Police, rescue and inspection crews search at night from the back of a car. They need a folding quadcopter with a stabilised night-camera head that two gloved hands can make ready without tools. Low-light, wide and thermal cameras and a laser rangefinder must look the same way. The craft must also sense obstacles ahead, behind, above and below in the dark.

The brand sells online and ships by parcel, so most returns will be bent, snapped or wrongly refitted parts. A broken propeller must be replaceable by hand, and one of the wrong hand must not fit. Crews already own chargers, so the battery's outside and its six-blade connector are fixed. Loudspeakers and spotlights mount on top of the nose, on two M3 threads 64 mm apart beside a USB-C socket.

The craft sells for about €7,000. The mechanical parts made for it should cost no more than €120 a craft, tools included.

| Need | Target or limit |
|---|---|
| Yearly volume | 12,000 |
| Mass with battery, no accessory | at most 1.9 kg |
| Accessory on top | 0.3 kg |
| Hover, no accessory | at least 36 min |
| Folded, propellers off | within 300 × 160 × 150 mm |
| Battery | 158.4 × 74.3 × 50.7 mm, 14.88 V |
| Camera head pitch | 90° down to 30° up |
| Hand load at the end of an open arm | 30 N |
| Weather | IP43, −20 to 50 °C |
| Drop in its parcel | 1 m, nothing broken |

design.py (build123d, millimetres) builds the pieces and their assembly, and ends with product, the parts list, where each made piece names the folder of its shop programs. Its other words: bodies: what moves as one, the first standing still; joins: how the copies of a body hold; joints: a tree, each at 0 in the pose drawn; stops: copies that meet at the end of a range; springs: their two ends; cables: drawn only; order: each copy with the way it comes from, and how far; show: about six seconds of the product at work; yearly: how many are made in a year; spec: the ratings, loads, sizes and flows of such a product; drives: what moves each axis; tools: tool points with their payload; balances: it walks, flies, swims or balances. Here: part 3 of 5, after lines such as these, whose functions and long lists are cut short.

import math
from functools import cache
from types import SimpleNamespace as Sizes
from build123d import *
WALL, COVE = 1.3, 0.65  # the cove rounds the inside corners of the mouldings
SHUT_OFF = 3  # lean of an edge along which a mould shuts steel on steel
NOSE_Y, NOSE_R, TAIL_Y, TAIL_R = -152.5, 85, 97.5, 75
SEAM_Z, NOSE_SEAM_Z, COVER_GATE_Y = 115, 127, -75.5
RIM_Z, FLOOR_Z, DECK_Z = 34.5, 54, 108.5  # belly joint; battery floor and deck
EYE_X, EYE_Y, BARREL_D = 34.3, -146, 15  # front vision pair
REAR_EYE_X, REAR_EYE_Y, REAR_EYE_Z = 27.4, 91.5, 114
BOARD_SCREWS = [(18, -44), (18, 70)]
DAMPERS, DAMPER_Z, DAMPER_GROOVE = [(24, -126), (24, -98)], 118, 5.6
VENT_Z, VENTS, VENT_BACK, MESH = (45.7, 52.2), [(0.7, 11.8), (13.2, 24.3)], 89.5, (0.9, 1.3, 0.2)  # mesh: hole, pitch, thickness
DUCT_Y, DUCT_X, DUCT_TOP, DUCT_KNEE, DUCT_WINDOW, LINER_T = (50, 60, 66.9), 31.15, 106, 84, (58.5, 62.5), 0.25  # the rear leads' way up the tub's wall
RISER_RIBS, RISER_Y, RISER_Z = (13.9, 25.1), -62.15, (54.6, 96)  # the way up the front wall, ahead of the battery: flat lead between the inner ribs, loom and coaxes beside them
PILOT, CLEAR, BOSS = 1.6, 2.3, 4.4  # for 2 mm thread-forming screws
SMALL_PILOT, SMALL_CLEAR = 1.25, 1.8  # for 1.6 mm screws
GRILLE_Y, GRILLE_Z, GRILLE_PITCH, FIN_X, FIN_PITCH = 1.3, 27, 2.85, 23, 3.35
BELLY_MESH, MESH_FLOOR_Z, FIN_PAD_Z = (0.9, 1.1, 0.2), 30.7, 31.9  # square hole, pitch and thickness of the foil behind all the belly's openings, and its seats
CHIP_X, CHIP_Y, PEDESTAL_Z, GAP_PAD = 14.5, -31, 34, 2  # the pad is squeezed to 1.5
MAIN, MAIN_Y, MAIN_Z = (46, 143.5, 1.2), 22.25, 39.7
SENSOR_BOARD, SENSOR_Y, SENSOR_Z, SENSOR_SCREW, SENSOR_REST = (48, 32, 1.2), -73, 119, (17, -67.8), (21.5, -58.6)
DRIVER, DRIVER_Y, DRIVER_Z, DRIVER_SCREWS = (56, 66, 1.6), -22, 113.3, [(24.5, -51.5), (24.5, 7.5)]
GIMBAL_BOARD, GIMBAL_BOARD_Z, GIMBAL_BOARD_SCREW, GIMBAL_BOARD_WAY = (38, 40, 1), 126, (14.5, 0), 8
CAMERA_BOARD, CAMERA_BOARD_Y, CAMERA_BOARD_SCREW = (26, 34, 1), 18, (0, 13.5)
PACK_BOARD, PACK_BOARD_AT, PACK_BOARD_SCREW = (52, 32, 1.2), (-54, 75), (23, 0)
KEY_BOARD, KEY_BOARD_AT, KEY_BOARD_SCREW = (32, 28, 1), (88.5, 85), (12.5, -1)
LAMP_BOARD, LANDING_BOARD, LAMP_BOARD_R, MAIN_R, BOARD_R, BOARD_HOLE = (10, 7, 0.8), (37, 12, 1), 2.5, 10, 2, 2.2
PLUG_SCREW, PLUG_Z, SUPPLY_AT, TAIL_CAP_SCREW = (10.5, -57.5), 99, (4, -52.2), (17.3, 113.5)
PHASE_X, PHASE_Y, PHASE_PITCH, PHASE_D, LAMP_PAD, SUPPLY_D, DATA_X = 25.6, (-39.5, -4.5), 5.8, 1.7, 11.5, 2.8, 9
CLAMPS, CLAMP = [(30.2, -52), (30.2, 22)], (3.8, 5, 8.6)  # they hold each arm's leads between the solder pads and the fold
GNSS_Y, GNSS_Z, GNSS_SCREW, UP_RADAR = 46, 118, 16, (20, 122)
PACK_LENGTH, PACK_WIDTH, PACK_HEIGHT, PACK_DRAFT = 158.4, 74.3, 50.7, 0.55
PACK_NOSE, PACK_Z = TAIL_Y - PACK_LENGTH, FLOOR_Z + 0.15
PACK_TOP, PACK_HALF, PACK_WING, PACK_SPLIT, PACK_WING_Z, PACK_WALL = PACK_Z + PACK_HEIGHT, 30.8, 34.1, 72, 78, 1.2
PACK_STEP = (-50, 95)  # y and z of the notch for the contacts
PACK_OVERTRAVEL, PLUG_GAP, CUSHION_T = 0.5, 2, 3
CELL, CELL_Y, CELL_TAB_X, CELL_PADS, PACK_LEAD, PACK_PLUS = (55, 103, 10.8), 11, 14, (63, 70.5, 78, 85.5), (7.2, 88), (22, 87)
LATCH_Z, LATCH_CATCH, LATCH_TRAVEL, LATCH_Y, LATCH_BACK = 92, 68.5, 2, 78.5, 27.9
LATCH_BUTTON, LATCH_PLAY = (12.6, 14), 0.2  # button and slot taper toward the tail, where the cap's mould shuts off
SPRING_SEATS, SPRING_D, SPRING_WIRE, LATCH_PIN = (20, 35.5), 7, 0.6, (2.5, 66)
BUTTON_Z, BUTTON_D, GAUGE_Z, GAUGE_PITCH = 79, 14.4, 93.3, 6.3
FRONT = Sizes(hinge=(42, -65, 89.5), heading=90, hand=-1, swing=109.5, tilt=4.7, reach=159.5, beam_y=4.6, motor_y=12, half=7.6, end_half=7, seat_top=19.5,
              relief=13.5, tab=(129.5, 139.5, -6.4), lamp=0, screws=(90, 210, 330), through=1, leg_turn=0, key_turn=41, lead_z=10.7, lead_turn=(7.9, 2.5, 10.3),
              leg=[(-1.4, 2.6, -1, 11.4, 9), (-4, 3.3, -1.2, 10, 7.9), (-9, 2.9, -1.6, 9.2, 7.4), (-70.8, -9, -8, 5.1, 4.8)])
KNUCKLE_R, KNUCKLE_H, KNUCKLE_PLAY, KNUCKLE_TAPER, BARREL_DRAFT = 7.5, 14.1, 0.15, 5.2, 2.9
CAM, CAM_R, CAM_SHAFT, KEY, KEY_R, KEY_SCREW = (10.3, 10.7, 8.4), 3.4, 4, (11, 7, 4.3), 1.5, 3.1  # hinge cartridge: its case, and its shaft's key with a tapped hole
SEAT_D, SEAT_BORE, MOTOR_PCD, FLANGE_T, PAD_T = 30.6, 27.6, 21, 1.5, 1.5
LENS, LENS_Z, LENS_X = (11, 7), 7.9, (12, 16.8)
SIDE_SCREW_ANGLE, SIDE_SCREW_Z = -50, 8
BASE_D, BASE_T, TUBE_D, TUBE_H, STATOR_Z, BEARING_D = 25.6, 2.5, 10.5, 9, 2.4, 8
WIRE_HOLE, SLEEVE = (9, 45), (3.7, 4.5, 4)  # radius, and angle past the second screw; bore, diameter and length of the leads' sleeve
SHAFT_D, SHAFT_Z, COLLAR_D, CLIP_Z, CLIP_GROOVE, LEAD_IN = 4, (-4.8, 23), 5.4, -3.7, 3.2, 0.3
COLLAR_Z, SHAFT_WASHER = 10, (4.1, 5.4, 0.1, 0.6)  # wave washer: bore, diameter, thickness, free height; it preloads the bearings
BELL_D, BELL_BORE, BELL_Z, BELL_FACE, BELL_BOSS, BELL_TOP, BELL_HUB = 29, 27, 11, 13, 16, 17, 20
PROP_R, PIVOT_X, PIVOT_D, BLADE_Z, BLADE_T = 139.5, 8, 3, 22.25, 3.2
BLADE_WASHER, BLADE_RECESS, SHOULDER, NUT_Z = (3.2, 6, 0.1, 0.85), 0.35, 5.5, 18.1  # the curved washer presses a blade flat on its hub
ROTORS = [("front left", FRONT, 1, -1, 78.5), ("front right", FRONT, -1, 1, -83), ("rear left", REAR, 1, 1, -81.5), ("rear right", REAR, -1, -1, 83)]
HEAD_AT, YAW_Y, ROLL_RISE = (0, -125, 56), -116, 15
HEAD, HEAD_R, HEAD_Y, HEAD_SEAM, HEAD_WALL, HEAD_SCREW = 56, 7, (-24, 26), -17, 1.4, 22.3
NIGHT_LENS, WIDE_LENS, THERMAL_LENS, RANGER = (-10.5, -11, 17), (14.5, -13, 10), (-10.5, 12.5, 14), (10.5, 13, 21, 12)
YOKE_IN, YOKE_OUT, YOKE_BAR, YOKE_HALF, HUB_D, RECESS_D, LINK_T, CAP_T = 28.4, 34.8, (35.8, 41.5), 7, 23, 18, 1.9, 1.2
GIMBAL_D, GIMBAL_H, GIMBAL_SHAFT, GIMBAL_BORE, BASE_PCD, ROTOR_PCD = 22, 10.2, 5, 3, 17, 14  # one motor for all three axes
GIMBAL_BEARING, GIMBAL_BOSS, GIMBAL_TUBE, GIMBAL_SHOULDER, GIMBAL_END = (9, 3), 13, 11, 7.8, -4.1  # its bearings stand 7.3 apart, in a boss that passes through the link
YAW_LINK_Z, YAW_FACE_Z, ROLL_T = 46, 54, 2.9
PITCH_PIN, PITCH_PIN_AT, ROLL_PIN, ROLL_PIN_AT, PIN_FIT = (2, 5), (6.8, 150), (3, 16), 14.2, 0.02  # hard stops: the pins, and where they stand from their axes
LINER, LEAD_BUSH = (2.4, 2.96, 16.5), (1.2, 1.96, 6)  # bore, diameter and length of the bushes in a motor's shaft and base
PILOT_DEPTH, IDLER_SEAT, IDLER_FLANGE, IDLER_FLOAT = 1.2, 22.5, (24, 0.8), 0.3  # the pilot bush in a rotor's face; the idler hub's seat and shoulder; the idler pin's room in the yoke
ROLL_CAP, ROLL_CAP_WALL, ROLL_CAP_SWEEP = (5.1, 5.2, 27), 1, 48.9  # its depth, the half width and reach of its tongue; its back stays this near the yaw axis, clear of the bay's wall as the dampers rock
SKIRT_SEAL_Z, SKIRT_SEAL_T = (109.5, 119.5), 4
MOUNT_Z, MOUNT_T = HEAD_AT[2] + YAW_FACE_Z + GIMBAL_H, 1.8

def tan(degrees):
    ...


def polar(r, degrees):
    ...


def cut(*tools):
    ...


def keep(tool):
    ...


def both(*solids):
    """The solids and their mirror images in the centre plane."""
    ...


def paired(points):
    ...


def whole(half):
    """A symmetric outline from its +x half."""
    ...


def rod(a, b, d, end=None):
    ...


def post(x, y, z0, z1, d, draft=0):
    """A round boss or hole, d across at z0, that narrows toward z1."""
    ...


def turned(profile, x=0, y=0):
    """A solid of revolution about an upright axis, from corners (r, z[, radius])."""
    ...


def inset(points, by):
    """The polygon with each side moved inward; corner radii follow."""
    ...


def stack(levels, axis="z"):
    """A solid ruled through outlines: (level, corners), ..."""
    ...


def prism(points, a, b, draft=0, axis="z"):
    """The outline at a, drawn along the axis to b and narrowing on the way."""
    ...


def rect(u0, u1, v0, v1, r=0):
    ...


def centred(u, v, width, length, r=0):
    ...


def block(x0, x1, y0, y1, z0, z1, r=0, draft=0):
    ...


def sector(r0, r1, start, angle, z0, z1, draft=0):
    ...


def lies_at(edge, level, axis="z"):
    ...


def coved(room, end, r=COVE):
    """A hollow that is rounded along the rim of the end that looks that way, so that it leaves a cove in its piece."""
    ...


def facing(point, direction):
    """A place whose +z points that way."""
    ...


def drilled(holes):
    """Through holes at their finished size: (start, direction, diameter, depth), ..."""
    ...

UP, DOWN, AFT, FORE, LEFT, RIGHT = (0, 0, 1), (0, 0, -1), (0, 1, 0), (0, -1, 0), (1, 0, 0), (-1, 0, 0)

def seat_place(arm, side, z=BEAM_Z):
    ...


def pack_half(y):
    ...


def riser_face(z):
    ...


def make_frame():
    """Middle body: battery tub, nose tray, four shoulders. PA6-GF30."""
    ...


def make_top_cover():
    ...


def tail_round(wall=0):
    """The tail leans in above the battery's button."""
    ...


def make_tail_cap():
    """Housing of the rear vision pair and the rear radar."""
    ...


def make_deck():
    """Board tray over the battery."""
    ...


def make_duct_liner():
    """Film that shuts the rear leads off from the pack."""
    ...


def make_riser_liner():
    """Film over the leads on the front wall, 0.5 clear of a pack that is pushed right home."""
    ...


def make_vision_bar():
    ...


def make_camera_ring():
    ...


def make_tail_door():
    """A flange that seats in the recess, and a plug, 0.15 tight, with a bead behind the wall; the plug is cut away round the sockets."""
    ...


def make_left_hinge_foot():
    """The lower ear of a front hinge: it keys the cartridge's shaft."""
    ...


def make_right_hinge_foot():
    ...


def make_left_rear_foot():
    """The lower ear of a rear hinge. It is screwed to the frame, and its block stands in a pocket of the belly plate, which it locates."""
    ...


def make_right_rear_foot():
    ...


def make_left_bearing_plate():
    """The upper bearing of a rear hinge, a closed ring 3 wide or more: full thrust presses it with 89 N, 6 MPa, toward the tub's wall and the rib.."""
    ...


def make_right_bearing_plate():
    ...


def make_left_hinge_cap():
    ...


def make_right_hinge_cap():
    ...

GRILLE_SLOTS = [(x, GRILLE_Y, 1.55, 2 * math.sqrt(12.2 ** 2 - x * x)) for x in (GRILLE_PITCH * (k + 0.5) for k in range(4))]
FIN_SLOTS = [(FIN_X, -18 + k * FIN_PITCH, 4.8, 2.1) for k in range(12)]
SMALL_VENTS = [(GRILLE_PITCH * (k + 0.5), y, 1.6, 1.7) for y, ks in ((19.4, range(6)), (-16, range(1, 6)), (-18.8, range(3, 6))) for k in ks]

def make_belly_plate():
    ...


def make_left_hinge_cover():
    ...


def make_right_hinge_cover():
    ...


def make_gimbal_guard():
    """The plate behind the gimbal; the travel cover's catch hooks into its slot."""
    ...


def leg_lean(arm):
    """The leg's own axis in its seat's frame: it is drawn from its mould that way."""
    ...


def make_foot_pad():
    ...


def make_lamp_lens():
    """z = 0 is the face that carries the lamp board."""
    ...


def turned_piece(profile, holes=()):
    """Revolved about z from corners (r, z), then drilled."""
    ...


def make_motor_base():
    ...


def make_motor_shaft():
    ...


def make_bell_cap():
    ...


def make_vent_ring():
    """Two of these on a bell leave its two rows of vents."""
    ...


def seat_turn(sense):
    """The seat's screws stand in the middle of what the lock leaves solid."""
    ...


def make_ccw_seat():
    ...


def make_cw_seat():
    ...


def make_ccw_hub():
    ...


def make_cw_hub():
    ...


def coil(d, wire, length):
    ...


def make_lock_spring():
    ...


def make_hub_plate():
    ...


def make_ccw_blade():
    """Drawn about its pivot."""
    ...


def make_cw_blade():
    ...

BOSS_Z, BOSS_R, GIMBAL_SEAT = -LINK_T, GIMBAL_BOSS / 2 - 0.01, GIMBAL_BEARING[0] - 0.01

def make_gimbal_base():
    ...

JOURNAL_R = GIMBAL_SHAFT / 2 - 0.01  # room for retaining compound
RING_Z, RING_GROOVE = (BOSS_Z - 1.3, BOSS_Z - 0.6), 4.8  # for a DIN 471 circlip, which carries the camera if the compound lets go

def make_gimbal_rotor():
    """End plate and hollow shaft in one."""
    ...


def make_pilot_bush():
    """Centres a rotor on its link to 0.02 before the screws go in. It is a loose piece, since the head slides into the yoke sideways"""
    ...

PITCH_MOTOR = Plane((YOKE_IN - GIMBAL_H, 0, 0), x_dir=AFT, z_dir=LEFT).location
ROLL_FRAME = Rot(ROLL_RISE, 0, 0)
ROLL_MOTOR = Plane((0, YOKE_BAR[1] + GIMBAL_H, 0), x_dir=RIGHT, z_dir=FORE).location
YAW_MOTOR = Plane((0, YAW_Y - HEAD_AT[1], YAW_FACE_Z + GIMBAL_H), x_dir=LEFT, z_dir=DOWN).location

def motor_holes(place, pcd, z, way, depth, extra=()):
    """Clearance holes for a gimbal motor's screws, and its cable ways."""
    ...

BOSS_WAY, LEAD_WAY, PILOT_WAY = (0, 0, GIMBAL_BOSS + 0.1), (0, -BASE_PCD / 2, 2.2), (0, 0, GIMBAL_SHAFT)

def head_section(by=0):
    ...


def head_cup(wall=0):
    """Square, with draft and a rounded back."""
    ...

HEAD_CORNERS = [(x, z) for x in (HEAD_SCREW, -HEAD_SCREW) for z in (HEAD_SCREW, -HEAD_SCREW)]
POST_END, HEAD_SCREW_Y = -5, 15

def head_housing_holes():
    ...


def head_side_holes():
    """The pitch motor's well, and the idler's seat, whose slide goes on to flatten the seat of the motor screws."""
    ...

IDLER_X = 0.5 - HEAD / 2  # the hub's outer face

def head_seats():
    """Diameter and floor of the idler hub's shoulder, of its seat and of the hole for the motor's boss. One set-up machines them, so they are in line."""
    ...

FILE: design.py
@cache
def head_housing_casting():
    face, back = YOKE_IN - GIMBAL_H, HEAD_Y[1]
    with BuildPart() as housing:
        add(head_cup())
        ribs = [prism(rect(face - LINK_T - 0.1, face + 0.1, -12, 12, 0.6), -12.5, back, -0.7, "y"), prism(rect(-HEAD / 2, IDLER_X + 2.1, -12.6, 12.6, 0.6), -13, back, -0.7, "y"),
                *(rod((0, CAMERA_BOARD_Y, z), (0, back, z), 4, 4.6) for z in (CAMERA_BOARD_SCREW[1], -CAMERA_BOARD_SCREW[1])),
                *(prism(centred(x * 1.09, z * 1.09, 9.6, 9.6, 2.6), POST_END, back, -1, "y") for x, z in HEAD_CORNERS)]
        cut(head_cup(HEAD_WALL).cut(*ribs))
        cut(*head_side_holes(), *(rod((x, HEAD_SCREW_Y, z), (x, back + 1, z), 4.1, 4.9) for x, z in HEAD_CORNERS))
        add([prism(centred(x, 0, 1.5, 36, 0.6), back - 0.3, back + 0.8, 8, "y") for x in range(-18, 19, 4) if abs(x) > 1])
    return housing.part


def make_head_housing():
    with BuildPart() as housing:
        add(head_housing_casting())
        cut(*(rod((-HEAD, 0, 0), (x, 0, 0), d) for d, x in head_seats()), *drilled(head_housing_holes()))
    return housing.part


def head_face_holes():
    return [((x, POST_END, z), FORE, 2, 7) for x, z in HEAD_CORNERS]


@cache
def head_face_casting():
    """The face carries all four sensors, and so keeps them in line."""
    front, inner = HEAD_Y[0], HEAD_Y[0] + 1.7
    x, z, width, height = RANGER
    with BuildPart() as face:
        add(stack([(HEAD_SEAM, head_section()), (front + 2.6, head_section(0.15)), (front + 0.8, head_section(1)), (front, head_section(2.6))], "y"))
        cut(stack([(HEAD_SEAM, head_section(HEAD_WALL)), (front + 3, head_section(HEAD_WALL + 0.3)), (inner, head_section(3))], "y"))
        add([rod((u, inner - 0.3, v), (u, POST_END, v), 5.4, 4.2) for u, v in HEAD_CORNERS])
        add([rod((u, front, v), (u, front - proud, v), d + 3.2, d + 2.6) for (u, v, d), proud in ((NIGHT_LENS, 3), (WIDE_LENS, 1.5), (THERMAL_LENS, 0.6))])
        cut(*(rod((u, inner, v), (u, front - 4, v), d + 0.1, d + 0.45) for u, v, d in (NIGHT_LENS, WIDE_LENS, THERMAL_LENS)), prism(centred(x, z, width + 0.1, height + 0.1, 2), inner, front - 1, -2, "y"))
        cut(prism(rect(-30, 30, 0.7, 2.3), front - 0.1, front + 0.5, 10, "y"))
    return face.part


def make_head_face():
    with BuildPart() as face:
        add(head_face_casting())
        cut(*drilled(head_face_holes()))
    return face.part


IDLER_R = IDLER_SEAT / 2 - 0.015
IDLER_HUB = [(GIMBAL_SEAT / 2, 0), (IDLER_FLANGE[0] / 2, 0), (IDLER_FLANGE[0] / 2, IDLER_FLANGE[1]), (IDLER_R, IDLER_FLANGE[1]), (IDLER_R, 2.6 - LEAD_IN), (IDLER_R - LEAD_IN, 2.6), (GIMBAL_SEAT / 2, 2.6)]
IDLER_PIN = [(0, -1), (4.5, -1), (4.5, 0), (JOURNAL_R, 0), (JOURNAL_R, 5.6), (2.2, 5.9), (0, 5.9)]


def idler_hub_holes():
    return [((PITCH_PIN_AT[0], 0, 0), UP, PITCH_PIN[0], IDLER_HUB[-1][1])]


def make_idler_hub():
    """Closes the head's right side, and holds the idle bearing and, in a tapped hole, the pitch stop's pin; z = 0 is its outer face."""
    return turned_piece(IDLER_HUB, idler_hub_holes())


def make_idler_pin():
    """It is bonded in the yoke last, where its bearing stands, and so takes up what the motor's pilots leave."""
    return turned_piece(IDLER_PIN)


def yoke_recesses():
    """Round wells for screws and cable, each with a step for its cap."""
    well = lambda depth: turned([(0, 0), (RECESS_D / 2 - 0.1, 0), (RECESS_D / 2, depth - CAP_T), (RECESS_D / 2 + 0.55, depth - CAP_T), (RECESS_D / 2 + 0.6, depth + 1), (0, depth + 1)])
    return [*both(well(YOKE_OUT - YOKE_IN - LINK_T).moved(facing((YOKE_IN + LINK_T, 0, 0), LEFT))), well(YOKE_BAR[1] - YOKE_BAR[0] - LINK_T).moved(facing((0, YOKE_BAR[1] - LINK_T, 0), FORE))]


def yoke_holes():
    return [*motor_holes(PITCH_MOTOR, ROTOR_PCD, GIMBAL_H + LINK_T, -1, LINK_T + 0.6, [PILOT_WAY]), *motor_holes(ROLL_MOTOR, ROTOR_PCD, GIMBAL_H, 1, LINK_T, [PILOT_WAY]),
            ((-YOKE_IN - LINK_T, 0, 0), LEFT, GIMBAL_SHAFT + IDLER_FLOAT, LINK_T + 0.6)]


def pitch_slot():
    """The head's pin runs in it; its ends lie 2 deg past the pitch range."""
    r = PITCH_PIN_AT[0]
    return sector(r - 1.25, r + 1.25, 79.5, 201, -0.1, LINK_T + 1.5).moved(Plane((-YOKE_IN - LINK_T, 0, 0), x_dir=AFT, z_dir=LEFT).location)


def yoke_grooves():
    """The cable's way from hub to hub. It lies still there, in a bead of silicone that is left off"""
    inner, outer = YOKE_BAR[0] + 1.5, YOKE_BAR[1] - 2.1
    groove = [(32.7, 7), (32.5, outer, 10.6), (7, outer), (7, inner), (30.3, inner, 8.5), (30.5, 7)]
    return both(stack([(-1.5, inset(groove, 0.25)), (13, inset(groove, -0.1))]))


def flare(d, r=14):
    """The outline of a bar's blends into a hub of this diameter."""
    hub = d / 2 - 0.03
    angle = math.degrees(math.asin((YOKE_HALF + r) / (hub + r)))
    end, run = (hub + r) * math.cos(math.radians(angle)), r * tan(45 - angle / 2)
    upper = [polar(hub, angle), (end - run, YOKE_HALF, r - 0.2), (end + 1, YOKE_HALF)]
    return whole([*upper, *((p[0], -p[1], *p[2:]) for p in upper[::-1])])


def yoke_body(stock=0):
    """Drawn square to the roll axis; stock is left on the inner faces of the pitch hubs, which are milled."""
    inner, outer = YOKE_BAR[0], YOKE_BAR[1] - 0.8
    plan = whole([(YOKE_OUT - 0.3, 0), (YOKE_OUT - 0.5, outer, 12)])[:4] + whole([(YOKE_IN + 0.2, 0), (YOKE_IN + 0.2, inner + 0.05, 6)])[::-1]
    with BuildPart() as yoke:
        # The bar flares into each hub
        bar = stack([(-10, inset(plan, 0.28)), (0, plan), (10, inset(plan, 0.28))])
        add(bar & block(-40, 40, -1, 45, -YOKE_HALF, YOKE_HALF).fuse(prism(flare(HUB_D), -40, 40, axis="x"), prism(flare(HUB_D + 1), 30, 45, axis="y")))
        add([*both(rod((YOKE_IN, 0, 0), (YOKE_OUT, 0, 0), HUB_D)), rod((0, inner, 0), (0, YOKE_BAR[1], 0), HUB_D + 1)])
        if stock:
            roof = prism([(YOKE_IN + 0.1, -12), (YOKE_IN - stock / 3, -12), (YOKE_IN - stock, 0), (YOKE_IN - stock / 3, 12), (YOKE_IN + 0.1, 12)], -13, 13, axis="y")
            add(both(roof & rod((0, 0, 0), (YOKE_OUT, 0, 0), HUB_D)))
        cut(*yoke_recesses(), *yoke_grooves(), pitch_slot())
    return yoke.part


def make_yoke():
    with BuildPart() as yoke:
        add(yoke_body())
        cut(*drilled(yoke_holes()))
    return yoke.part


def make_hub_cap():
    with BuildPart() as cap:
        with BuildSketch():
            Circle(RECESS_D / 2 + 0.5)
        extrude(amount=CAP_T)
    return cap.part


def on_roll_axis(s, height):
    """y and z of a point s behind the head's centre along the roll axis, and so high above it."""
    point = (ROLL_FRAME * Pos(0, s, height)).position
    return point.Y, point.Z


def yaw_strap(by=0):
    """The yaw arm's front and lower face, moved back by so much."""
    s = YOKE_BAR[1] + GIMBAL_H + by
    return [on_roll_axis(s, 0), (*on_roll_axis(s, (YAW_LINK_Z + by - s * math.sin(math.radians(ROLL_RISE))) / math.cos(math.radians(ROLL_RISE))), 9 + by), (YAW_Y - HEAD_AT[1] + 9.5, YAW_LINK_Z + by)]


def yaw_arm_holes():
    return [*motor_holes(ROLL_FRAME * ROLL_MOTOR, BASE_PCD, 0, -1, 4.3, [BOSS_WAY, LEAD_WAY, (0, -ROLL_PIN_AT, ROLL_PIN[0] - PIN_FIT)]), *motor_holes(YAW_MOTOR, ROTOR_PCD, GIMBAL_H, 1, LINK_T, [PILOT_WAY])]


def yaw_cable_slot():
    y = YAW_Y - HEAD_AT[1]
    return block(-1.4, 1.4, y + 7, y + 16, YAW_LINK_Z, YAW_LINK_Z + 4.3, 0.8, 3)


@cache
def yaw_arm_casting():
    y, s = YAW_Y - HEAD_AT[1], YOKE_BAR[1] + GIMBAL_H
    low, knee = on_roll_axis(s, 0)[1], YAW_LINK_Z - 4
    taper = lambda by: prism(whole([(HUB_D / 2 - 0.3 - by, low - 3), (7.6 - by, knee), (7.3 - by, YAW_LINK_Z + 5)]), 0, 70, axis="y")
    with BuildPart() as link:
        add(prism([*yaw_strap(), *yaw_strap(4.2)[::-1]], -15, 15, axis="x") & taper(0))
        # Cable channel, and the ramp down to the roll motor's disc
        cut(prism([*yaw_strap(LINK_T), *yaw_strap(6)[::-1]], -15, 15, axis="x") & prism(whole([(2.4, low + ROLL_PIN_AT + 4), (3.2, knee), (3.6, YAW_LINK_Z + 8)]), 0, 70, axis="y"))
        cut(prism([(s + ROLL_T, -15), (s + ROLL_T, 6.4), (s + 4.3, 12.6), (s + 8, 12.6), (s + 8, -15)], -15, 15, axis="x").moved(ROLL_FRAME))
        add([rod((0, s, 0), (0, s + ROLL_T, 0), HUB_D).moved(ROLL_FRAME), post(0, y, YAW_LINK_Z, YAW_FACE_Z, HUB_D + 0.6, 2)])
        cut(turned([(0, YAW_LINK_Z), (RECESS_D / 2 + 0.6, YAW_LINK_Z), (RECESS_D / 2 + 0.55, YAW_LINK_Z + CAP_T), (RECESS_D / 2 + 0.1, YAW_LINK_Z + CAP_T), (RECESS_D / 2 - 0.15, YAW_FACE_Z - LINK_T), (0, YAW_FACE_Z - LINK_T)], 0, y))
        cut(yaw_cable_slot())
    return link.part


def make_yaw_arm():
    with BuildPart() as link:
        add(yaw_arm_casting())
        cut(*drilled(yaw_arm_holes()))
    return link.part


def roll_cap_body(wall=0):
    s, (depth, half, reach) = YOKE_BAR[1] + GIMBAL_H + ROLL_T, ROLL_CAP
    d, back = HUB_D - 0.2 - 2 * wall, s + depth - wall
    dome = rod((0, s - 1, 0), (0, back, 0), d, d - 0.2).fuse(prism(rect(wall - half, half - wall, 0, reach - wall, 2 - wall), s - 1, back, 1, "y"))
    return dome & post(0, YAW_Y - HEAD_AT[1], -20, 60, 2 * (ROLL_CAP_SWEEP - wall)).moved(ROLL_FRAME.inverse())


def roll_cap_seat():
    """All that lies ahead of the yaw arm's back, square to the roll axis."""
    s = YOKE_BAR[1] + GIMBAL_H
    return prism([(0, -50), (s + ROLL_T, -50), (s + ROLL_T, 6.4), (s + 4.2, 12.15), (s + 4.2, 60), (0, 60)], -40, 40, axis="x")


def make_roll_cap():
    """Covers the roll motor's bearing, sensor and magnet, and the leads as far as their channel, where silicone seals them"""
    with BuildPart() as cap:
        add(roll_cap_body())
        cut(coved(roll_cap_body(ROLL_CAP_WALL), AFT, ROLL_CAP_WALL / 2), roll_cap_seat())
    return cap.part


def mount_holes():
    place = Pos(0, YAW_Y, MOUNT_Z) * Rot(180, 0, 0)
    return [*motor_holes(place, BASE_PCD, 0, -1, MOUNT_T, [BOSS_WAY]), *(((x, YAW_Y, GIMBAL_BOARD_Z), DOWN, 1.6, GIMBAL_BOARD_Z - MOUNT_Z) for x, _ in paired([GIMBAL_BOARD_SCREW]))]


def skirt_r(z):
    return 14 - (MOUNT_Z - z) * tan(1.7)


@cache
def gimbal_mount_casting():
    """Hangs on four dampers; its skirt hides the yaw motor, and the ends of the skirt's lower part stop the yaw arm at 47 deg."""
    (x, front), (_, back), top = *DAMPERS, MOUNT_Z + MOUNT_T
    plan, slot = [(10, front - 6, 3), (x - 8, front - 8, 3), (x + 4, front - 8, 1), (x + 4, back + 8, 1), (x - 6, back + 8, 3), (10, back, 3)], DAMPER_GROOVE + 0.05
    with BuildPart() as mount:
        add(prism(whole(plan), MOUNT_Z, top, 2))
        add([turned([(11.7, MOUNT_Z), (12.4, 106.8), (skirt_r(106.8), 106.8), (skirt_r(MOUNT_Z), MOUNT_Z)], 0, YAW_Y), *both(post(GIMBAL_BOARD_SCREW[0], YAW_Y, top, GIMBAL_BOARD_Z, 4.4, 2))])
        add(sector(12.4, 13.6, 173, 194, 106.8, 103.8, -1.5).moved(Pos(0, YAW_Y)))
        # The yaw motor's plug passes the centre hole, and its phase lead then slides into this slot
        cut(block(-1.5, 1.5, YAW_Y + 4, YAW_Y + BASE_PCD / 2 + 1.6, top + 0.1, MOUNT_Z - 0.1, 1.4, 2))
        cut(*both(*(prism(rect(u - slot, u + 12, v - slot, v + slot, DAMPER_GROOVE), MOUNT_Z - 1, top + 1) for u, v in DAMPERS)))
    return mount.part


def make_gimbal_mount():
    with BuildPart() as mount:
        add(gimbal_mount_casting())
        cut(*drilled(mount_holes()))
    return mount.part


def make_damper():
    """A sleeve on the post, a thin web, and a grooved ring in the mount. Four give 10 N/mm: 32 Hz, against the rotors' 80."""
    low, high = MOUNT_Z - DAMPER_Z, MOUNT_Z + MOUNT_T - DAMPER_Z
    with BuildPart() as damper:
        add([turned(rect(2.1, 2.8, 0, 6)), turned(rect(2.8, 4.9, 2.7, 3.5)), turned(rect(4.9, DAMPER_GROOVE + 1, low - 0.9, high + 0.9))])
        cut(turned(rect(DAMPER_GROOVE, 8, low, high)))
    return damper.part


# ---- Battery
def pack_section(by=0, r=3):
    return inset(rect(-PACK_HALF, PACK_HALF, PACK_Z, PACK_TOP, r), by)

def pack_body(wall=0):
    lean, nose = PACK_HALF - pack_half(PACK_NOSE + 0.8), PACK_NOSE + wall
    body = stack([(PACK_SPLIT + wall, pack_section(wall)), (nose + 0.8, pack_section(wall + lean)), (nose, pack_section(min(wall + lean + 0.8, 2.8)))], "y")
    return body.cut(pack_notch(wall, COVE))


def pack_notch(wall, *r):
    y, z = PACK_STEP[0] + wall, PACK_STEP[1] - wall
    return prism([(-70, z - 0.4), (y, z, *r), (y, 110), (-70, 110)], -40, 40, axis="x")


def pack_room():
    """Coved behind the nose and behind the notch"""
    lean, nose = PACK_HALF - pack_half(PACK_NOSE + 0.8), PACK_NOSE + PACK_WALL
    room = stack([(PACK_SPLIT + PACK_WALL, pack_section(PACK_WALL)), (nose, pack_section(PACK_WALL + lean, 3.3))], "y").cut(pack_notch(PACK_WALL)).solid()
    return room.fillet(COVE, [e for e in room.edges() if lies_at(e, nose, "y") or lies_at(e, PACK_STEP[0] + PACK_WALL, "y") and e.center().Z > PACK_STEP[1]])


def pack_tongue(play=0):
    """Locates the cap for their ultrasonic weld. Drawn as welded, without the energy director"""
    ring = prism(pack_section(PACK_WALL / 2 - play), PACK_SPLIT, PACK_SPLIT + 1 + play, axis="y").cut(prism(pack_section(PACK_WALL + play), PACK_SPLIT, PACK_SPLIT + 2, axis="y"))
    return ring.cut(*both(block(PACK_HALF - 4 + play, 40, 60, 80, PACK_WING_Z - 1 + play, 110)))


def hook_slot(by=0):
    return prism(centred(PACK_HALF, LATCH_Z, 6 + 2 * by, 8.4 + 2 * by), LATCH_CATCH - 4.8, PACK_SPLIT + 1, -SHUT_OFF, "y")


def button_slot(by=0):
    length, height = LATCH_BUTTON
    reach = length / 2 + LATCH_PLAY
    return prism(centred(PACK_WING, LATCH_Z, 6 + 2 * by, height + 2 * (LATCH_PLAY + by - reach * tan(SHUT_OFF)), 1), LATCH_Y + reach, PACK_SPLIT - 1, -SHUT_OFF, "y")


@cache
def make_pack_case():
    with BuildPart() as case:
        add(pack_body())
        cut(pack_room())
        add(pack_tongue())
        cut(*both(hook_slot()))
        cut(prism(centred(0, PLUG_Z, 28.1, 5.1), PACK_STEP[0] - 1, PACK_STEP[0] + 2, axis="y"))
    return case.part


CELL_STACK = Pos(0, CELL_Y, PACK_Z + PACK_WALL + (PACK_SPLIT - CELL_Y) * tan(PACK_DRAFT) + 0.02) * Rot(-PACK_DRAFT, 0, 0)
CARRIER_Y, PACK_FACE = CELL_Y - CELL[1] / 2 - 1.2, PACK_BOARD_AT[0] + PACK_BOARD[2]


def make_cell_carrier():
    """Holds board and socket on the cells, so that all is wired before it goes into the case."""
    x, z = PACK_BOARD_SCREW[0], PACK_BOARD_AT[1]
    with BuildPart() as carrier:
        add(prism(rect(-26.5, 26.5, 57.5, 99, 2), CARRIER_Y, CARRIER_Y + 3, 1, "y"))
        add([prism(rect(-12, 12, PLUG_Z - 2, PLUG_Z + 2, 0.5), CARRIER_Y + 0.6, PACK_STEP[0] + 7, 1, "y"), *both(rod((x, CARRIER_Y, z), (x, PACK_FACE, z), BOSS + 0.4, BOSS))])
        cut(block(-40, 40, -CELL[1] / 2, 0, -5, 60).moved(CELL_STACK), *both(rod((x, PACK_FACE, z), (x, CARRIER_Y - 1, z), PILOT + 0.1, PILOT - 0.1),
            prism(centred(CELL_TAB_X, 78.2, 13, 35.4, 1), CARRIER_Y - 1, CARRIER_Y + 3, axis="y")))
    return carrier.part


PACK_CAP_PLAN = whole([(PACK_HALF, PACK_Z, 3), (PACK_HALF, PACK_WING_Z), (PACK_WING, PACK_WING_Z, 1.5), (PACK_WING, PACK_TOP, 1.5)])


def pack_cap_body(wall=0):
    return prism(inset(PACK_CAP_PLAN, wall), PACK_SPLIT - wall, 100, 0.6, "y") & tail_round(wall)


def pack_cap_room():
    plan = [(x, z, max([*r, 1.1])) for x, z, *r in inset(PACK_CAP_PLAN, PACK_WALL)]
    return coved(prism(plan, PACK_SPLIT - PACK_WALL, 100, 0.6, "y") & tail_round(PACK_WALL), AFT)


@cache
def make_pack_cap():
    y, z = KEY_BOARD_AT
    inside = pack_cap_body(0.6)
    with BuildPart() as cap:
        add(pack_cap_body())
        cut(pack_cap_room(), pack_tongue(0.05))
        # Posts for the key board; the walls that carry the latches' pin, seat their springs and stop their sleeves
        floor = SPRING_SEATS[0] - 0.04
        seat = [(floor - 1.2, LATCH_Z - 5.2), (floor + 4, LATCH_Z - 5.2), (floor + 4, LATCH_Z - 4), (floor, LATCH_Z - 4, COVE), (floor, LATCH_Z + 4, COVE), (floor + 4, LATCH_Z + 4), (floor + 4, LATCH_Z + 5.2), (floor - 1.2, LATCH_Z + 5.2)]
        at = (KEY_BOARD_SCREW[0], z + KEY_BOARD_SCREW[1])
        add(both(rod((at[0], y, at[1]), (at[0], 98, at[1]), 3.8, 4.1) & inside, prism(seat, LATCH_Y - 4, 98, -0.5, "y") & inside))
        cut(prism(rect(60, LATCH_Y + LATCH_PIN[0] / 2 + 0.02, LATCH_Z - LATCH_PIN[0] / 2 - 0.02, LATCH_Z + LATCH_PIN[0] / 2 + 0.02, LATCH_PIN[0] / 2), -floor - 1, floor + 1, axis="x"))
        cut(*both(rod((at[0], y, at[1]), (at[0], y + 5.6, at[1]), SMALL_PILOT), button_slot()))
        cut(rod((0, 92, BUTTON_Z), (0, 99, BUTTON_Z), BUTTON_D + 0.3), *(prism(centred(GAUGE_PITCH * (k - 1.5), GAUGE_Z, 1.5, 3.7, 0.7), 92, 99, axis="y") for k in range(4)))
    return cap.part


def make_latch():
    """Button, flange, hook, and a sleeve that slides on the pin; z = 0 is its middle. The hook catches 1.2 and lets go with 0.8 to spare."""
    face, wing = PACK_WIDTH / 2, PACK_WING - PACK_WALL - 0.15
    hook = [(LATCH_BACK, LATCH_CATCH - 4.5), (LATCH_BACK + 3, LATCH_CATCH - 4.5), (34.3, LATCH_CATCH - 0.7), (34.3, LATCH_CATCH - 0.02), (LATCH_BACK + 3, LATCH_CATCH), (LATCH_BACK + 3, PACK_SPLIT + 1), (LATCH_BACK, PACK_SPLIT + 1)]
    button = [(y, z - math.copysign(1, z) * (y - LATCH_Y) * tan(SHUT_OFF), r) for y, z, r in centred(LATCH_Y, 0, *LATCH_BUTTON, 1.2)]
    with BuildPart() as latch:
        add(prism(button, LATCH_BACK, face, 0.6, "x"))
        add([prism(centred(LATCH_Y, 0, 10, 18, 1), wing, wing - 1.3, axis="x"), prism(hook, -4, 4) & prism(rect(60, 75, -4, 4), LATCH_BACK, 35, 0.8, "x")])
        cut(prism(centred(LATCH_Y, 0, 10, 11.4, 1), LATCH_BACK, SPRING_SEATS[1], 1, "x"))
        end, seat = (SPRING_SEATS[0] + LATCH_TRAVEL + 0.04, LATCH_Y, 0), (SPRING_SEATS[1], LATCH_Y, 0)
        add(rod(end, seat, 4.9, 5.2))
        cut(rod(end, seat, LATCH_PIN[0] + 0.14))
    return latch.part


CUSHION = whole([(10.6, 1.7), (10.6, -2.6), (13.6, -2.6), (13.6, 4.7, 1)])


def make_plug_cushion():
    """Foam round the plug's blades, squeezed by a third: its 5 N keep the hooks on their edges, so that the contacts don't fret.."""
    with BuildPart() as cushion:
        add(prism(CUSHION, 0, CUSHION_T))
    return cushion.part


def make_latch_spring():
    return coil(SPRING_D, SPRING_WIRE, SPRING_SEATS[1] - SPRING_SEATS[0])


def make_power_key():
    """A silicone key whose skirt stands on the key board; z = 0 is the board's face."""
    top = TAIL_Y - KEY_BOARD_AT[0] - 0.3
    r = BUTTON_D / 2
    with BuildPart() as key:
        add(turned([(0, top), (r, top, 0.5), (r, top - 1.7), (r + 0.9, top - 1.7), (r + 0.9, 0), (r - 0.3, 0), (r - 1.2, top - 2), (1.6, top - 2), (1.4, 1.8), (0, 1.8)]))
    return key.part


def make_light_guide():
    """Four pins on a bridge, over the charge lamps; z = 0 is the board's face."""
    top = TAIL_Y - KEY_BOARD_AT[0] - 1.2
    with BuildPart() as guide:
        add(block(-12.5, 12.5, -2.5, 2.5, 1.6, 2.9, 0.5))
        add([*both(block(11.3, 12.5, -2, 2, 1.6, 0)), *(prism(centred(GAUGE_PITCH * (k - 1.5), 0, 1.55, 3.75, 0.72), 2.9, top, 0.8) for k in range(4))])
    return guide.part


# ---- Bare boards
def bare_board(size, holes, d, r=BOARD_R):
    with BuildPart() as board:
        with BuildSketch():
            RectangleRounded(size[0], size[1], r)
            with Locations(*holes):
                Circle(d / 2, mode=Mode.SUBTRACT)
        extrude(amount=size[2])
    return board.part


MAIN_HOLES = [(x, y - MAIN_Y) for x, y in paired(BOARD_SCREWS)]
DRIVER_HOLES = [(x, y - DRIVER_Y) for x, y in paired(DRIVER_SCREWS)]
SENSOR_HOLES = [(x, y - SENSOR_Y) for x, y in paired([SENSOR_SCREW])]
CAMERA_BOARD_HOLES = [(0, CAMERA_BOARD_SCREW[1]), (0, -CAMERA_BOARD_SCREW[1])]


def make_main_board():
    return bare_board(MAIN, MAIN_HOLES, BOARD_HOLE, MAIN_R)


def make_driver_board():
    return bare_board(DRIVER, DRIVER_HOLES, BOARD_HOLE)


def make_sensor_board():
    return bare_board(SENSOR_BOARD, SENSOR_HOLES, BOARD_HOLE)


def make_gimbal_board():
    """The gimbal's plugs come up through its middle."""
    with BuildPart() as board:
        add(bare_board(GIMBAL_BOARD, paired([GIMBAL_BOARD_SCREW]), SMALL_CLEAR))
        Hole(GIMBAL_BOARD_WAY / 2)
    return board.part


def make_camera_board():
    return bare_board(CAMERA_BOARD, CAMERA_BOARD_HOLES, SMALL_CLEAR)


def make_pack_board():
    return bare_board(PACK_BOARD, paired([PACK_BOARD_SCREW]), BOARD_HOLE)


def make_key_board():
    return bare_board(KEY_BOARD, paired([KEY_BOARD_SCREW]), SMALL_CLEAR)


def lamp_board(size):
    with BuildPart() as board:
        with BuildSketch():
            RectangleRounded(*size[:2], LAMP_BOARD_R)
        extrude(amount=size[2])
    return board.part


def make_lamp_board():
    return lamp_board(LAMP_BOARD)


def make_beacon_board():
    return lamp_board(LAMP_BOARD)


def make_landing_board():
    return lamp_board(LANDING_BOARD)


# ---- Bought parts
def solid_of(*solids, less=()):
    with BuildPart() as part:
        add(list(solids))
        if less:
            cut(*less)
    return part.part


def pan_screw(d, length, tapping=False):
    """ISO 7045 machine screw, or a pan-head thread-forming screw."""
    r, high = (0.95 * d, 0.83 * d) if tapping else (d, 0.8 * d)
    tip = [(0, -length), (0.1 * d, -length), (d / 2, 0.8 * d - length)] if tapping else [(0, -length), (0.38 * d, -length), (d / 2, 0.12 * d - length)]
    with BuildPart() as screw:
        add(turned([*tip, (d / 2, 0), (r, 0), (r, 0.55 * high), (0.66 * r, high), (0, high)]))
        with BuildSketch(Plane.XY.offset(high)):
            Rectangle(d, 0.25 * d)
            Rectangle(0.25 * d, d)
        extrude(amount=-0.55 * high, mode=Mode.SUBTRACT)
    return screw.part


def socket_head(profile, top, across):
    with BuildPart() as screw:
        add(turned(profile))
        with BuildSketch(Plane.XY.offset(top)):
            RegularPolygon(across / 2, 6, major_radius=False)
        extrude(amount=-0.6 * across, mode=Mode.SUBTRACT)
    return screw.part


def cap_screw(length):
    """ISO 4762 M2."""
    return socket_head([(0, -length), (0.75, -length), (1, 0.24 - length), (1, 0), (1.9, 0), (1.9, 1.8), (1.75, 2), (0, 2)], 2, 1.5)


def make_pivot_screw():
    end = -SHOULDER - 1.8
    return socket_head([(0, end), (0.75, end), (1, end + 0.25), (1, -SHOULDER), (PIVOT_D / 2, -SHOULDER), (PIVOT_D / 2, 0), (2.3, 0), (2.3, 0.9), (2, 1.2), (0, 1.2)], 1.2, 2)


def make_nut():
    """ISO 4032 M2."""
    with BuildPart() as nut:
        with BuildSketch():
            RegularPolygon(2, 6, major_radius=False)
            Circle(1, mode=Mode.SUBTRACT)
        extrude(amount=1.6)
        keep(turned([(0, 0), (2, 0), (2.4, 0.3), (2.4, 1.3), (2, 1.6), (0, 1.6)]))
    return nut.part


def wave_washer(bore, d, thick, free):
    """Three waves, at its free height."""
    rim = lambda r: Edge.make_spline([(*polar(r, a), (free - thick) * (1 + math.cos(math.radians(3 * a))) / 2) for a in range(0, 360, 15)], periodic=True)
    return solid_of(Solid.extrude(Face.make_surface_from_curves(rim(bore / 2), rim(d / 2)), (0, 0, thick)))


def make_blade_washer():
    """Bowed once, at its free height; its crown is z = 0. Squeezed to 0.55 it presses with 3 N, at 1000 MPa."""
    bore, d, thick, free = BLADE_WASHER
    r = (d * d / 4 + (free - thick) ** 2) / (2 * (free - thick)) + thick
    bow = lambda radius: rod((0, -d, r), (0, d, r), 2 * radius)
    return solid_of(bow(r).cut(bow(r - thick)) & turned(rect(bore / 2, d / 2, -1, 2)))


def make_side_screw():
    return socket_head([(0, -5), (0.3, -5), (0.8, -4.2), (0.8, -0.8), (1.6, 0), (0, 0)], 0, 1.1)


def make_damper_screw():
    return socket_head([(0, -5), (0.3, -5), (1, -3.6), (1, 0), (3.6, 0), (3.6, 0.5), (1.9, 0.5), (1.6, 1.6), (0, 1.6)], 1.6, 1.5)


def make_cable_clamp():
    width, length, height = CLAMP
    return solid_of(prism(rect(-width / 2, width / 2, 0, height, 0.3), -length / 2, length / 2, axis="y"), less=[prism(centred(0, height / 2, 2.4, 3 * PHASE_D, 0.8), -length, length, axis="y")])


def bush(bore, d, length):
    return solid_of(turned(rect(bore / 2, d / 2, 0, length)))


def dowel(d, length):
    """ISO 2338."""
    return solid_of(turned([(0, 0), (0.4 * d, 0), (d / 2, 0.1 * d), (d / 2, length - 0.1 * d), (0.4 * d, length), (0, length)]))


def make_shank_screw():
    """ISO 2342; z = 0 is the slotted end of its plain shank."""
    return solid_of(dowel(*PITCH_PIN), less=[block(-2, 2, -0.15, 0.15, 0, 0.8)])


def make_skirt_seal():
    """Round the gimbal mount's skirt. The frame's rim squeezes it by 28%; at 0.3 N/mm it is too soft to bridge the dampers."""
    (low, high), thick = SKIRT_SEAL_Z, SKIRT_SEAL_T
    return solid_of(turned([(skirt_r(low), low), (skirt_r(low) + thick, low), (skirt_r(high) + thick, high), (skirt_r(high), high)]))


def make_insert():
    return solid_of(turned(rect(1.5, 2, -4, 0)))


def bearing_inner(bore, width):
    return solid_of(turned(rect(bore / 2, bore / 2 + 0.6, 0, width)))


def bearing_outer(bore, d, width):
    """With shields, and a flange at z = 0."""
    r, lip = d / 2, d / 2 - 0.4
    return solid_of(turned([(lip, 0), (r + 0.6, 0), (r + 0.6, 0.6), (r, 0.6), (r, width), (lip, width), (lip, width - 0.25), (bore / 2 + 0.65, width - 0.25), (bore / 2 + 0.65, 0.25), (lip, 0.25)]))


def make_circlip():
    """DIN 471 for a 5 mm shaft, without lugs."""
    return solid_of(turned(rect(RING_GROOVE / 2, RING_GROOVE / 2 + 1.1, 0, 0.6)), less=[block(0, 5, -0.5, 0.5, -1, 1)])


def make_e_clip():
    return solid_of(turned(rect(1.6, 3.5, 0, 0.6)), less=[prism([(0, 1.4), (1, 1.4), (4, 2.6), (4, -2.6), (1, -1.4), (0, -1.4)], -1, 1)])


def stator(bore, d, low, high, coil, slots):
    """Laminated teeth with their coils."""
    r, pitch = d / 2, 360 / slots
    teeth = [s for k in range(slots) for s in (block(bore / 2 + 1, r - 0.9, -0.9, 0.9, low, high).moved(Rot(0, 0, k * pitch)), sector(r - 1, r, (k - 0.42) * pitch, 0.84 * pitch, low, high),
                                                sector(bore / 2 + 1.6, r - 1.1, (k - 0.45) * pitch, 0.9 * pitch, low - coil, high + coil))]
    return solid_of(turned(rect(bore / 2, bore / 2 + 1.3, low, high)), *teeth)


def magnet_ring(d, bore, gap, low, high, magnets, poles):
    """A steel ring with its magnets."""
    pitch = 360 / poles
    return solid_of(turned(rect(bore / 2, d / 2, low, high)), *(sector(gap / 2, bore / 2 + 0.1, k * pitch, 0.8 * pitch, *magnets) for k in range(poles)))


def make_hinge_case():
    return solid_of(prism(centred(0, 0, *CAM[:2], CAM_R), 0, CAM[2], KNUCKLE_TAPER), less=[post(0, 0, 0, CAM[2] - 1, CAM_SHAFT + 0.05)])


def make_hinge_shaft():
    end = -KNUCKLE_PLAY - KEY[2]
    return solid_of(post(0, 0, -KNUCKLE_PLAY, CAM[2] - 1.05, CAM_SHAFT), prism(centred(0, 0, *KEY[:2], KEY_R), -KNUCKLE_PLAY, end, KNUCKLE_TAPER), less=[post(KEY_SCREW, 0, end, end + 3.6, 1.6)])


def make_stereo_camera():
    """z = 0 is its front."""
    return solid_of(turned([(0, -0.5), (2.2, -0.6), (3, -1.2), (4.2, -0.3), (4.2, 0), (5.4, 0), (5.4, -4.8), (3.5, -4.8), (3.5, -11.5), (0, -11.5)]))


def make_fisheye_camera():
    """Lens, retaining ring and conical bezel; z = 0 is the shoulder that it sits on."""
    return solid_of(turned([(0, 3.8), (1.3, 3.8, 3), (2.6, 3), (2.6, 2.6), (3, 2.6), (3, 3), (3.8, 3), (6.6, 0.9), (6.9, 1.2), (7.5, 1.2), (7.5, 0), (5.2, 0), (5.2, -7), (0, -7)]))


def flat_module(width, length, height, r=0.8):
    return solid_of(prism(centred(0, 0, width, length, r), 0, height))


def make_fan():
    blades = [block(4.5, 11.6, -0.4, 0.4, 1, 6).moved(Rot(0, 0, k * 360 / 9)) for k in range(9)]
    frame = block(-12.5, 12.5, -12.5, 12.5, 0, 7, 2.4).cut(post(0, 0, 0, 7, 23.8), *both(*(post(10, y, 0, 7, 2.8) for y in (10, -10))))
    return solid_of(frame, post(0, 0, 0.5, 7, 10.5), *blades, block(-12.2, 12.2, -1, 1, 6.2, 7), block(-1, 1, -12.2, 12.2, 6.2, 7))


def make_gnss_module():
    return solid_of(block(-19, 19, -15, 15, 0, 1.2, 2), block(-12.5, 12.5, -12.5, 12.5, 1.2, 5.2, 1.5), post(2, 0, 5.2, 5.7, 2), less=both(post(GNSS_SCREW, 0, 0, 2, SMALL_CLEAR)))


def make_usb_socket():
    """USB-C, upright, with its tongue; z = 0 is its mouth."""
    mouth = prism(centred(0, 0, 2.56, 8.34, 1.25), 0, -6.2).cut(prism(centred(0, 0, 0.7, 6.69), -1.05, -6.2))
    return solid_of(prism(centred(0, 0, 3.26, 8.94, 1.55), 0, -8), block(-3, 3, -5.5, 5.5, -8, -9, 0.5), less=[mouth])


def make_vent_mesh():
    """Perforated foil; z = 0 is its face on the ducts."""
    (hole, pitch, thick), half, height = MESH, VENTS[-1][1] + 1, VENT_Z[1] - VENT_Z[0] + 1.2
    spots = [((k + row % 2 / 2) * pitch, (row - 2) * pitch * 0.87) for row in range(5) for k in range(-19, 19)]
    with BuildPart() as mesh:
        with BuildSketch():
            Rectangle(2 * half, height)
            with Locations(*(p for p in spots if any(a + hole / 2 < abs(p[0]) < b - hole / 2 for a, b in VENTS))):
                RegularPolygon(hole / 2, 6, rotation=30, mode=Mode.SUBTRACT)
        extrude(amount=thick)
    return mesh.part


def belly_mesh(plan, openings, window=()):
    """Perforated foil; its holes are drawn only over the plate's openings"""
    hole, pitch, thick = BELLY_MESH
    spots = [(i * pitch, j * pitch) for i in range(-20, 21) for j in range(-20, 21)]
    holes = [centred(u, v, hole, hole) for u, v in spots if any(abs(u - x) < width / 2 and abs(v - y) < length / 2 for x, y, width, length in openings)]
    return solid_of(prism(plan, 0, thick), less=[prism(points, -1, 1) for points in (*holes, *window)])


def make_fan_mesh():
    return belly_mesh(centred(0, GRILLE_Y, 25.4, 25.4, 2.4), paired(GRILLE_SLOTS))


def make_floor_mesh():
    """It lies round the fan, and clears the front fisheye's collar."""
    return belly_mesh(whole([(7.5, -17.9), (7.5, -20.8), (17.8, -20.8), (17.8, 21.6)]), paired(SMALL_VENTS), [centred(0, GRILLE_Y, 26, 26, 2.5)])


def make_fin_mesh():
    """Drawn about its own middle. It leaves 0.3 of each slot open, where a screw's boss stands."""
    return belly_mesh(centred(0, 0.4, 5.4, 41.6), [(0, *slot[1:]) for slot in FIN_SLOTS])


BLADES_X = (-10, -6, -2, 2, 6, 10)


def make_battery_plug():
    """Its blades enter 4.7 of the socket's 6; the terminals stand over the pack."""
    face = PACK_STEP[0] - PLUG_GAP
    return solid_of(block(-14, 14, -60.5, face, PLUG_Z - 3, DECK_Z, 0.8), block(-12, 12, face - 1, PACK_STEP[0] - 0.2, PACK_TOP, DECK_Z, 0.4),
                    *(block(x - 0.3, x + 0.3, face, PACK_STEP[0] + 4.7, PLUG_Z - 1.5, PLUG_Z + 1.5) for x in BLADES_X), less=both(post(*PLUG_SCREW, DECK_Z, DECK_Z - 5, 2)))


def make_battery_socket():
    """Each slot has a funnel, and sprung contacts that follow a blade 0.3 each way."""
    face = PACK_STEP[0]
    slot = lambda x: stack([(face, centred(x, PLUG_Z, 2.6, 4.4)), (face + 0.9, centred(x, PLUG_Z, 1.2, 3.6)), (face + 6, centred(x, PLUG_Z, 1.2, 3.6))], "y")
    return solid_of(prism(centred(0, PLUG_Z, 28, 5), face, face + 7, axis="y"), prism(centred(0, PLUG_Z, 31, 5), face + PACK_WALL, face + 3, axis="y"), less=[slot(x) for x in BLADES_X])


def make_cell():
    width, length, thick = CELL
    return solid_of(prism(rect(-width / 2, width / 2, 0, thick, 2.5), -length / 2, length / 2, axis="y"), *both(block(CELL_TAB_X - 6, CELL_TAB_X + 6, -length / 2 - 4, -length / 2, thick / 2 - 0.15, thick / 2 + 0.15)))


def camera_module(lens, proud, side, depth):
    """z = 0 is the shoulder behind the head's face; the lens looks along +z."""
    r = lens / 2
    return solid_of(turned([(0, proud - 0.3), (r - 1.5, proud - 0.9), (r - 1.2, proud), (r, proud), (r, 0), (0, 0)]), prism(centred(0, 0, side, side, 1.5), 0, -depth))


def make_rangefinder():
    width, height = RANGER[2:]
    return solid_of(prism(centred(0, 0, width, height, 2), 0, 1.5), prism(centred(0, -0.6, width + 0.8, height + 0.6, 2.4), 0, -2), prism(centred(-2.8, 0, 14, 14, 1.5), -2, -30))


def make_leg_antenna():
    return flat_module(4.6, 0.8, 52, 0.2)


# ---- Places of the copies
ARMS = [(arm, side) for _, arm, side, _, _ in ROTORS]
HEAD_PLACE = Pos(*HEAD_AT)
YOKE_PLACE = HEAD_PLACE * ROLL_FRAME
GIMBAL_MOTORS = [HEAD_PLACE * YAW_MOTOR, YOKE_PLACE * ROLL_MOTOR, HEAD_PLACE * PITCH_MOTOR]
PITCH_ROTOR = YOKE_PLACE * PITCH_MOTOR
GIMBAL_ROTORS = [*GIMBAL_MOTORS[:2], PITCH_ROTOR]
FLIP = Rot(180, 0, 0)
MOTORS = [seat_place(arm, side, arm.seat_top) for arm, side in ARMS]
BASES = [place * Rot(0, 0, arm.hand * side * arm.screws[1]) for place, (arm, side) in zip(MOTORS, ARMS)]
BELLS = [place * Rot(0, 0, rotor[4]) for place, rotor in zip(MOTORS, ROTORS)]
CAPS = [place * Rot(0, 0, seat_turn(rotor[3])) for place, rotor in zip(BELLS, ROTORS)]
PIVOTS = [place * Rot(0, 0, turn) * Pos(PIVOT_X, 0, BLADE_Z) for place in BELLS for turn in (0, 180)]
LAMPS = [seat_place(arm, side, LENS_Z) * Rot(0, 0, arm.hand * side * arm.lamp) * Plane((LENS_X[0], 0, 0), x_dir=AFT, z_dir=LEFT).location for arm, side in ARMS]
BEARING_SEATS = [Pos(0, 0, -BASE_T - 0.6), Pos(0, 0, TUBE_H + 0.6) * FLIP]
GIMBAL_BEARING_SEATS = [Pos(0, 0, BOSS_Z - 0.6), Pos(0, 0, GIMBAL_SHOULDER) * FLIP]
LINERS = [Plane((side * (DUCT_X - LINER_T * (side > 0)), 0, FLOOR_Z), x_dir=AFT, z_dir=(1, 0, -side * tan(0.55))).location for side in (1, -1)]
THERMISTOR = CELL_STACK * Pos(8, -20, 4 * CELL[2])
IDLER = HEAD_PLACE * Plane((IDLER_X, 0, 0), x_dir=(0, *polar(1, PITCH_PIN_AT[1])), z_dir=LEFT).location
IDLE_BEARING = IDLER * Pos(0, 0, -0.6)
EYES = [*(facing((x, EYE_Y + 0.2, NOSE_SEAM_Z), FORE) for x in (EYE_X, -EYE_X)), *(facing((x, REAR_EYE_Y - 0.2, REAR_EYE_Z), AFT) for x in (REAR_EYE_X, -REAR_EYE_X))]
LATCHES = [Pos(0, 0, LATCH_Z), Pos(0, 0, LATCH_Z) * Rot(0, 180, 0)]
FACE_Y = HEAD_Y[0] + 1.7


def aft(x, y, z):
    """A place on an upright board or wall: +z aft, +y up."""
    return Plane((x, y, z), x_dir=RIGHT, z_dir=AFT).location


def fore(x, y, z):
    return Plane((x, y, z), x_dir=LEFT, z_dir=FORE).location


def from_below(points, z):
    return [Pos(x, y, z) * FLIP for x, y in paired(points)]


def from_above(points, z):
    return [Pos(x, y, z) for x, y in paired(points)]


def seat_screws(arm, side, which, z):
    return [seat_place(arm, side, z) * Pos(*polar(MOTOR_PCD / 2, arm.hand * side * a)) * FLIP for a in arm.screws[which]]


def leg_place(arm, side):
    lean = leg_lean(arm)
    pull = (lean * Pos(0, 0, 1)).position
    along = (lean * Pos(1, 0, 0)).position
    hand = arm.hand * side
    return seat_place(arm, side) * Plane((0, 0, 0), x_dir=(along.X, hand * along.Y, along.Z), z_dir=(pull.X, hand * pull.Y, pull.Z)).location

def pad_place(arm, side):
    z, x, y = arm.leg[-1][:3]
    return seat_place(arm, side) * Rot(0, 0, arm.hand * side * arm.leg_turn) * Pos(x, arm.hand * side * y, z)


def antenna_place(side):
    """Against the flat inner wall of a long leg."""
    (z0, x0, y0, a0, _), (z1, x1, y1, a1, _), hand = FRONT.leg[-1], FRONT.leg[-2], FRONT.hand * side
    foot, head = Vector(x0 - a0 + 1.62, hand * y0, z0), Vector(x1 - a1 + 1.62, hand * y1, z1)
    up = (head - foot).normalized()
    return seat_place(FRONT, side) * Plane(foot + up * 14, x_dir=Vector(AFT) - up * up.Y, z_dir=up).location


def side_screw(side):
    return seat_place(FRONT, side, SIDE_SCREW_Z) * Rot(0, 0, FRONT.hand * side * SIDE_SCREW_ANGLE) * Rot(0, 90, 0) * Pos(0, 0, SEAT_D / 2 - 0.2)


if __name__ == "__main__":
    seat_lens, arm_lamp, stereo_camera, fisheye, cell = make_lamp_lens(), make_lamp_board(), make_stereo_camera(), make_fisheye_camera(), make_cell()
    hinge_case, hinge_shaft, pad, antenna, camera_ring = make_hinge_case(), make_hinge_shaft(), make_foot_pad(), make_leg_antenna(), make_camera_ring()
    motor_base, motor_shaft, bell_cap, vent_ring, e_clip = make_motor_base(), make_motor_shaft(), make_bell_cap(), make_vent_ring(), make_e_clip()
    motor_stator, motor_ring = stator(TUBE_D + 0.04, 24, STATOR_Z, TUBE_H, 1.4, 12), magnet_ring(BELL_D, BELL_BORE, 24.6, 0.8, BELL_Z + 1, (1.8, 9.8), 14)
    gimbal_stator, gimbal_ring = stator(GIMBAL_TUBE + 0.04, 17.8, 3.4, 6.4, 0.7, 12), magnet_ring(GIMBAL_D, 20.6, 18.3, 2.7, 9, (3, 7), 14)
    motor_inner, motor_outer, gimbal_inner, gimbal_outer = bearing_inner(SHAFT_D, 3), bearing_outer(SHAFT_D, BEARING_D, 3), bearing_inner(GIMBAL_SHAFT, GIMBAL_BEARING[1]), bearing_outer(GIMBAL_SHAFT, *GIMBAL_BEARING)
    hub_plate, ccw_blade, cw_blade, pivot_screw, pivot_nut = make_hub_plate(), make_ccw_blade(), make_cw_blade(), make_pivot_screw(), make_nut()
    ccw_hub, cw_hub, ccw_seat, cw_seat, lock_spring = make_ccw_hub(), make_cw_hub(), make_ccw_seat(), make_cw_seat(), make_lock_spring()
    blade_washer, shaft_washer, circlip, duct_liner = make_blade_washer(), wave_washer(*SHAFT_WASHER), make_circlip(), make_duct_liner()
    gimbal_base, gimbal_rotor, hub_cap, damper, latch, spring = make_gimbal_base(), make_gimbal_rotor(), make_hub_cap(), make_damper(), make_latch(), make_latch_spring()
    angle_magnet, angle_sensor = solid_of(turned(rect(2.51, 3.2, GIMBAL_END, GIMBAL_END + 0.8))), solid_of(turned(rect(5.2, 6.4, BOSS_Z - 1.4, BOSS_Z)))
    radar, small_radar, sleeve, fin_mesh, pilot = flat_module(38, 14, 2), flat_module(28, 12, 2), bush(*SLEEVE), make_fin_mesh(), make_pilot_bush()
    liner, lead_bush, cable_clamp = bush(*LINER), bush(*LEAD_BUSH), make_cable_clamp()
    shield, thermal_pad, insert = flat_module(14, 16, 3), flat_module(7.6, 11.6, GAP_PAD), make_insert()
    tap2 = {length: pan_screw(2, length, True) for length in (6, 8, 10)}
    tap16 = {length: pan_screw(1.6, length, True) for length in (5, 6, 8)}
    m16, m16x5, m2x5, damper_screw, sunk_screw = pan_screw(1.6, 4), pan_screw(1.6, 5), pan_screw(2, 5), make_damper_screw(), make_side_screw()
    cap = {length: cap_screw(length) for length in (4, 12, 16, 25)}
    assembly = Compound(children=[
        Pos() * make_frame(),  # Frame-1
        Pos() * make_top_cover(),  # Top cover-1
        Pos() * make_tail_cap(),  # Tail cap-1
        Pos() * make_deck(),  # Deck-1
        Pos() * make_belly_plate(),  # Belly plate-1
        Pos() * make_gimbal_guard(),  # Gimbal guard-1
        Pos() * make_vision_bar(),  # Vision bar-1
        Pos() * make_tail_door(),  # Tail door-1
        Pos() * make_left_hinge_foot(),  # Left hinge foot-1
        Pos() * make_right_hinge_foot(),  # Right hinge foot-1
        Pos() * make_left_rear_foot(),  # Left rear foot-1
        Pos() * make_right_rear_foot(),  # Right rear foot-1
        Pos() * make_left_bearing_plate(),  # Left bearing plate-1
        Pos() * make_right_bearing_plate(),  # Right bearing plate-1
        *[place * duct_liner for place in LINERS],  # Duct liner
        aft(0, riser_face(RISER_Z[0]), RISER_Z[0]) * Rot(-0.6, 0, 0) * make_riser_liner(),  # Riser liner-1
        fore(0, VENT_BACK, VENT_Z[0] - 1.1) * Rot(0.6, 0, 0) * Pos(0, (VENT_Z[1] - VENT_Z[0]) / 2 + 1.1) * make_vent_mesh(),  # Vent mesh-1
        Pos() * make_left_hinge_cap(),  # Left hinge cap-1
        Pos() * make_right_hinge_cap(),  # Right hinge cap-1
        Pos() * make_left_hinge_cover(),  # Left hinge cover-1
        Pos() * make_right_hinge_cover(),  # Right hinge cover-1
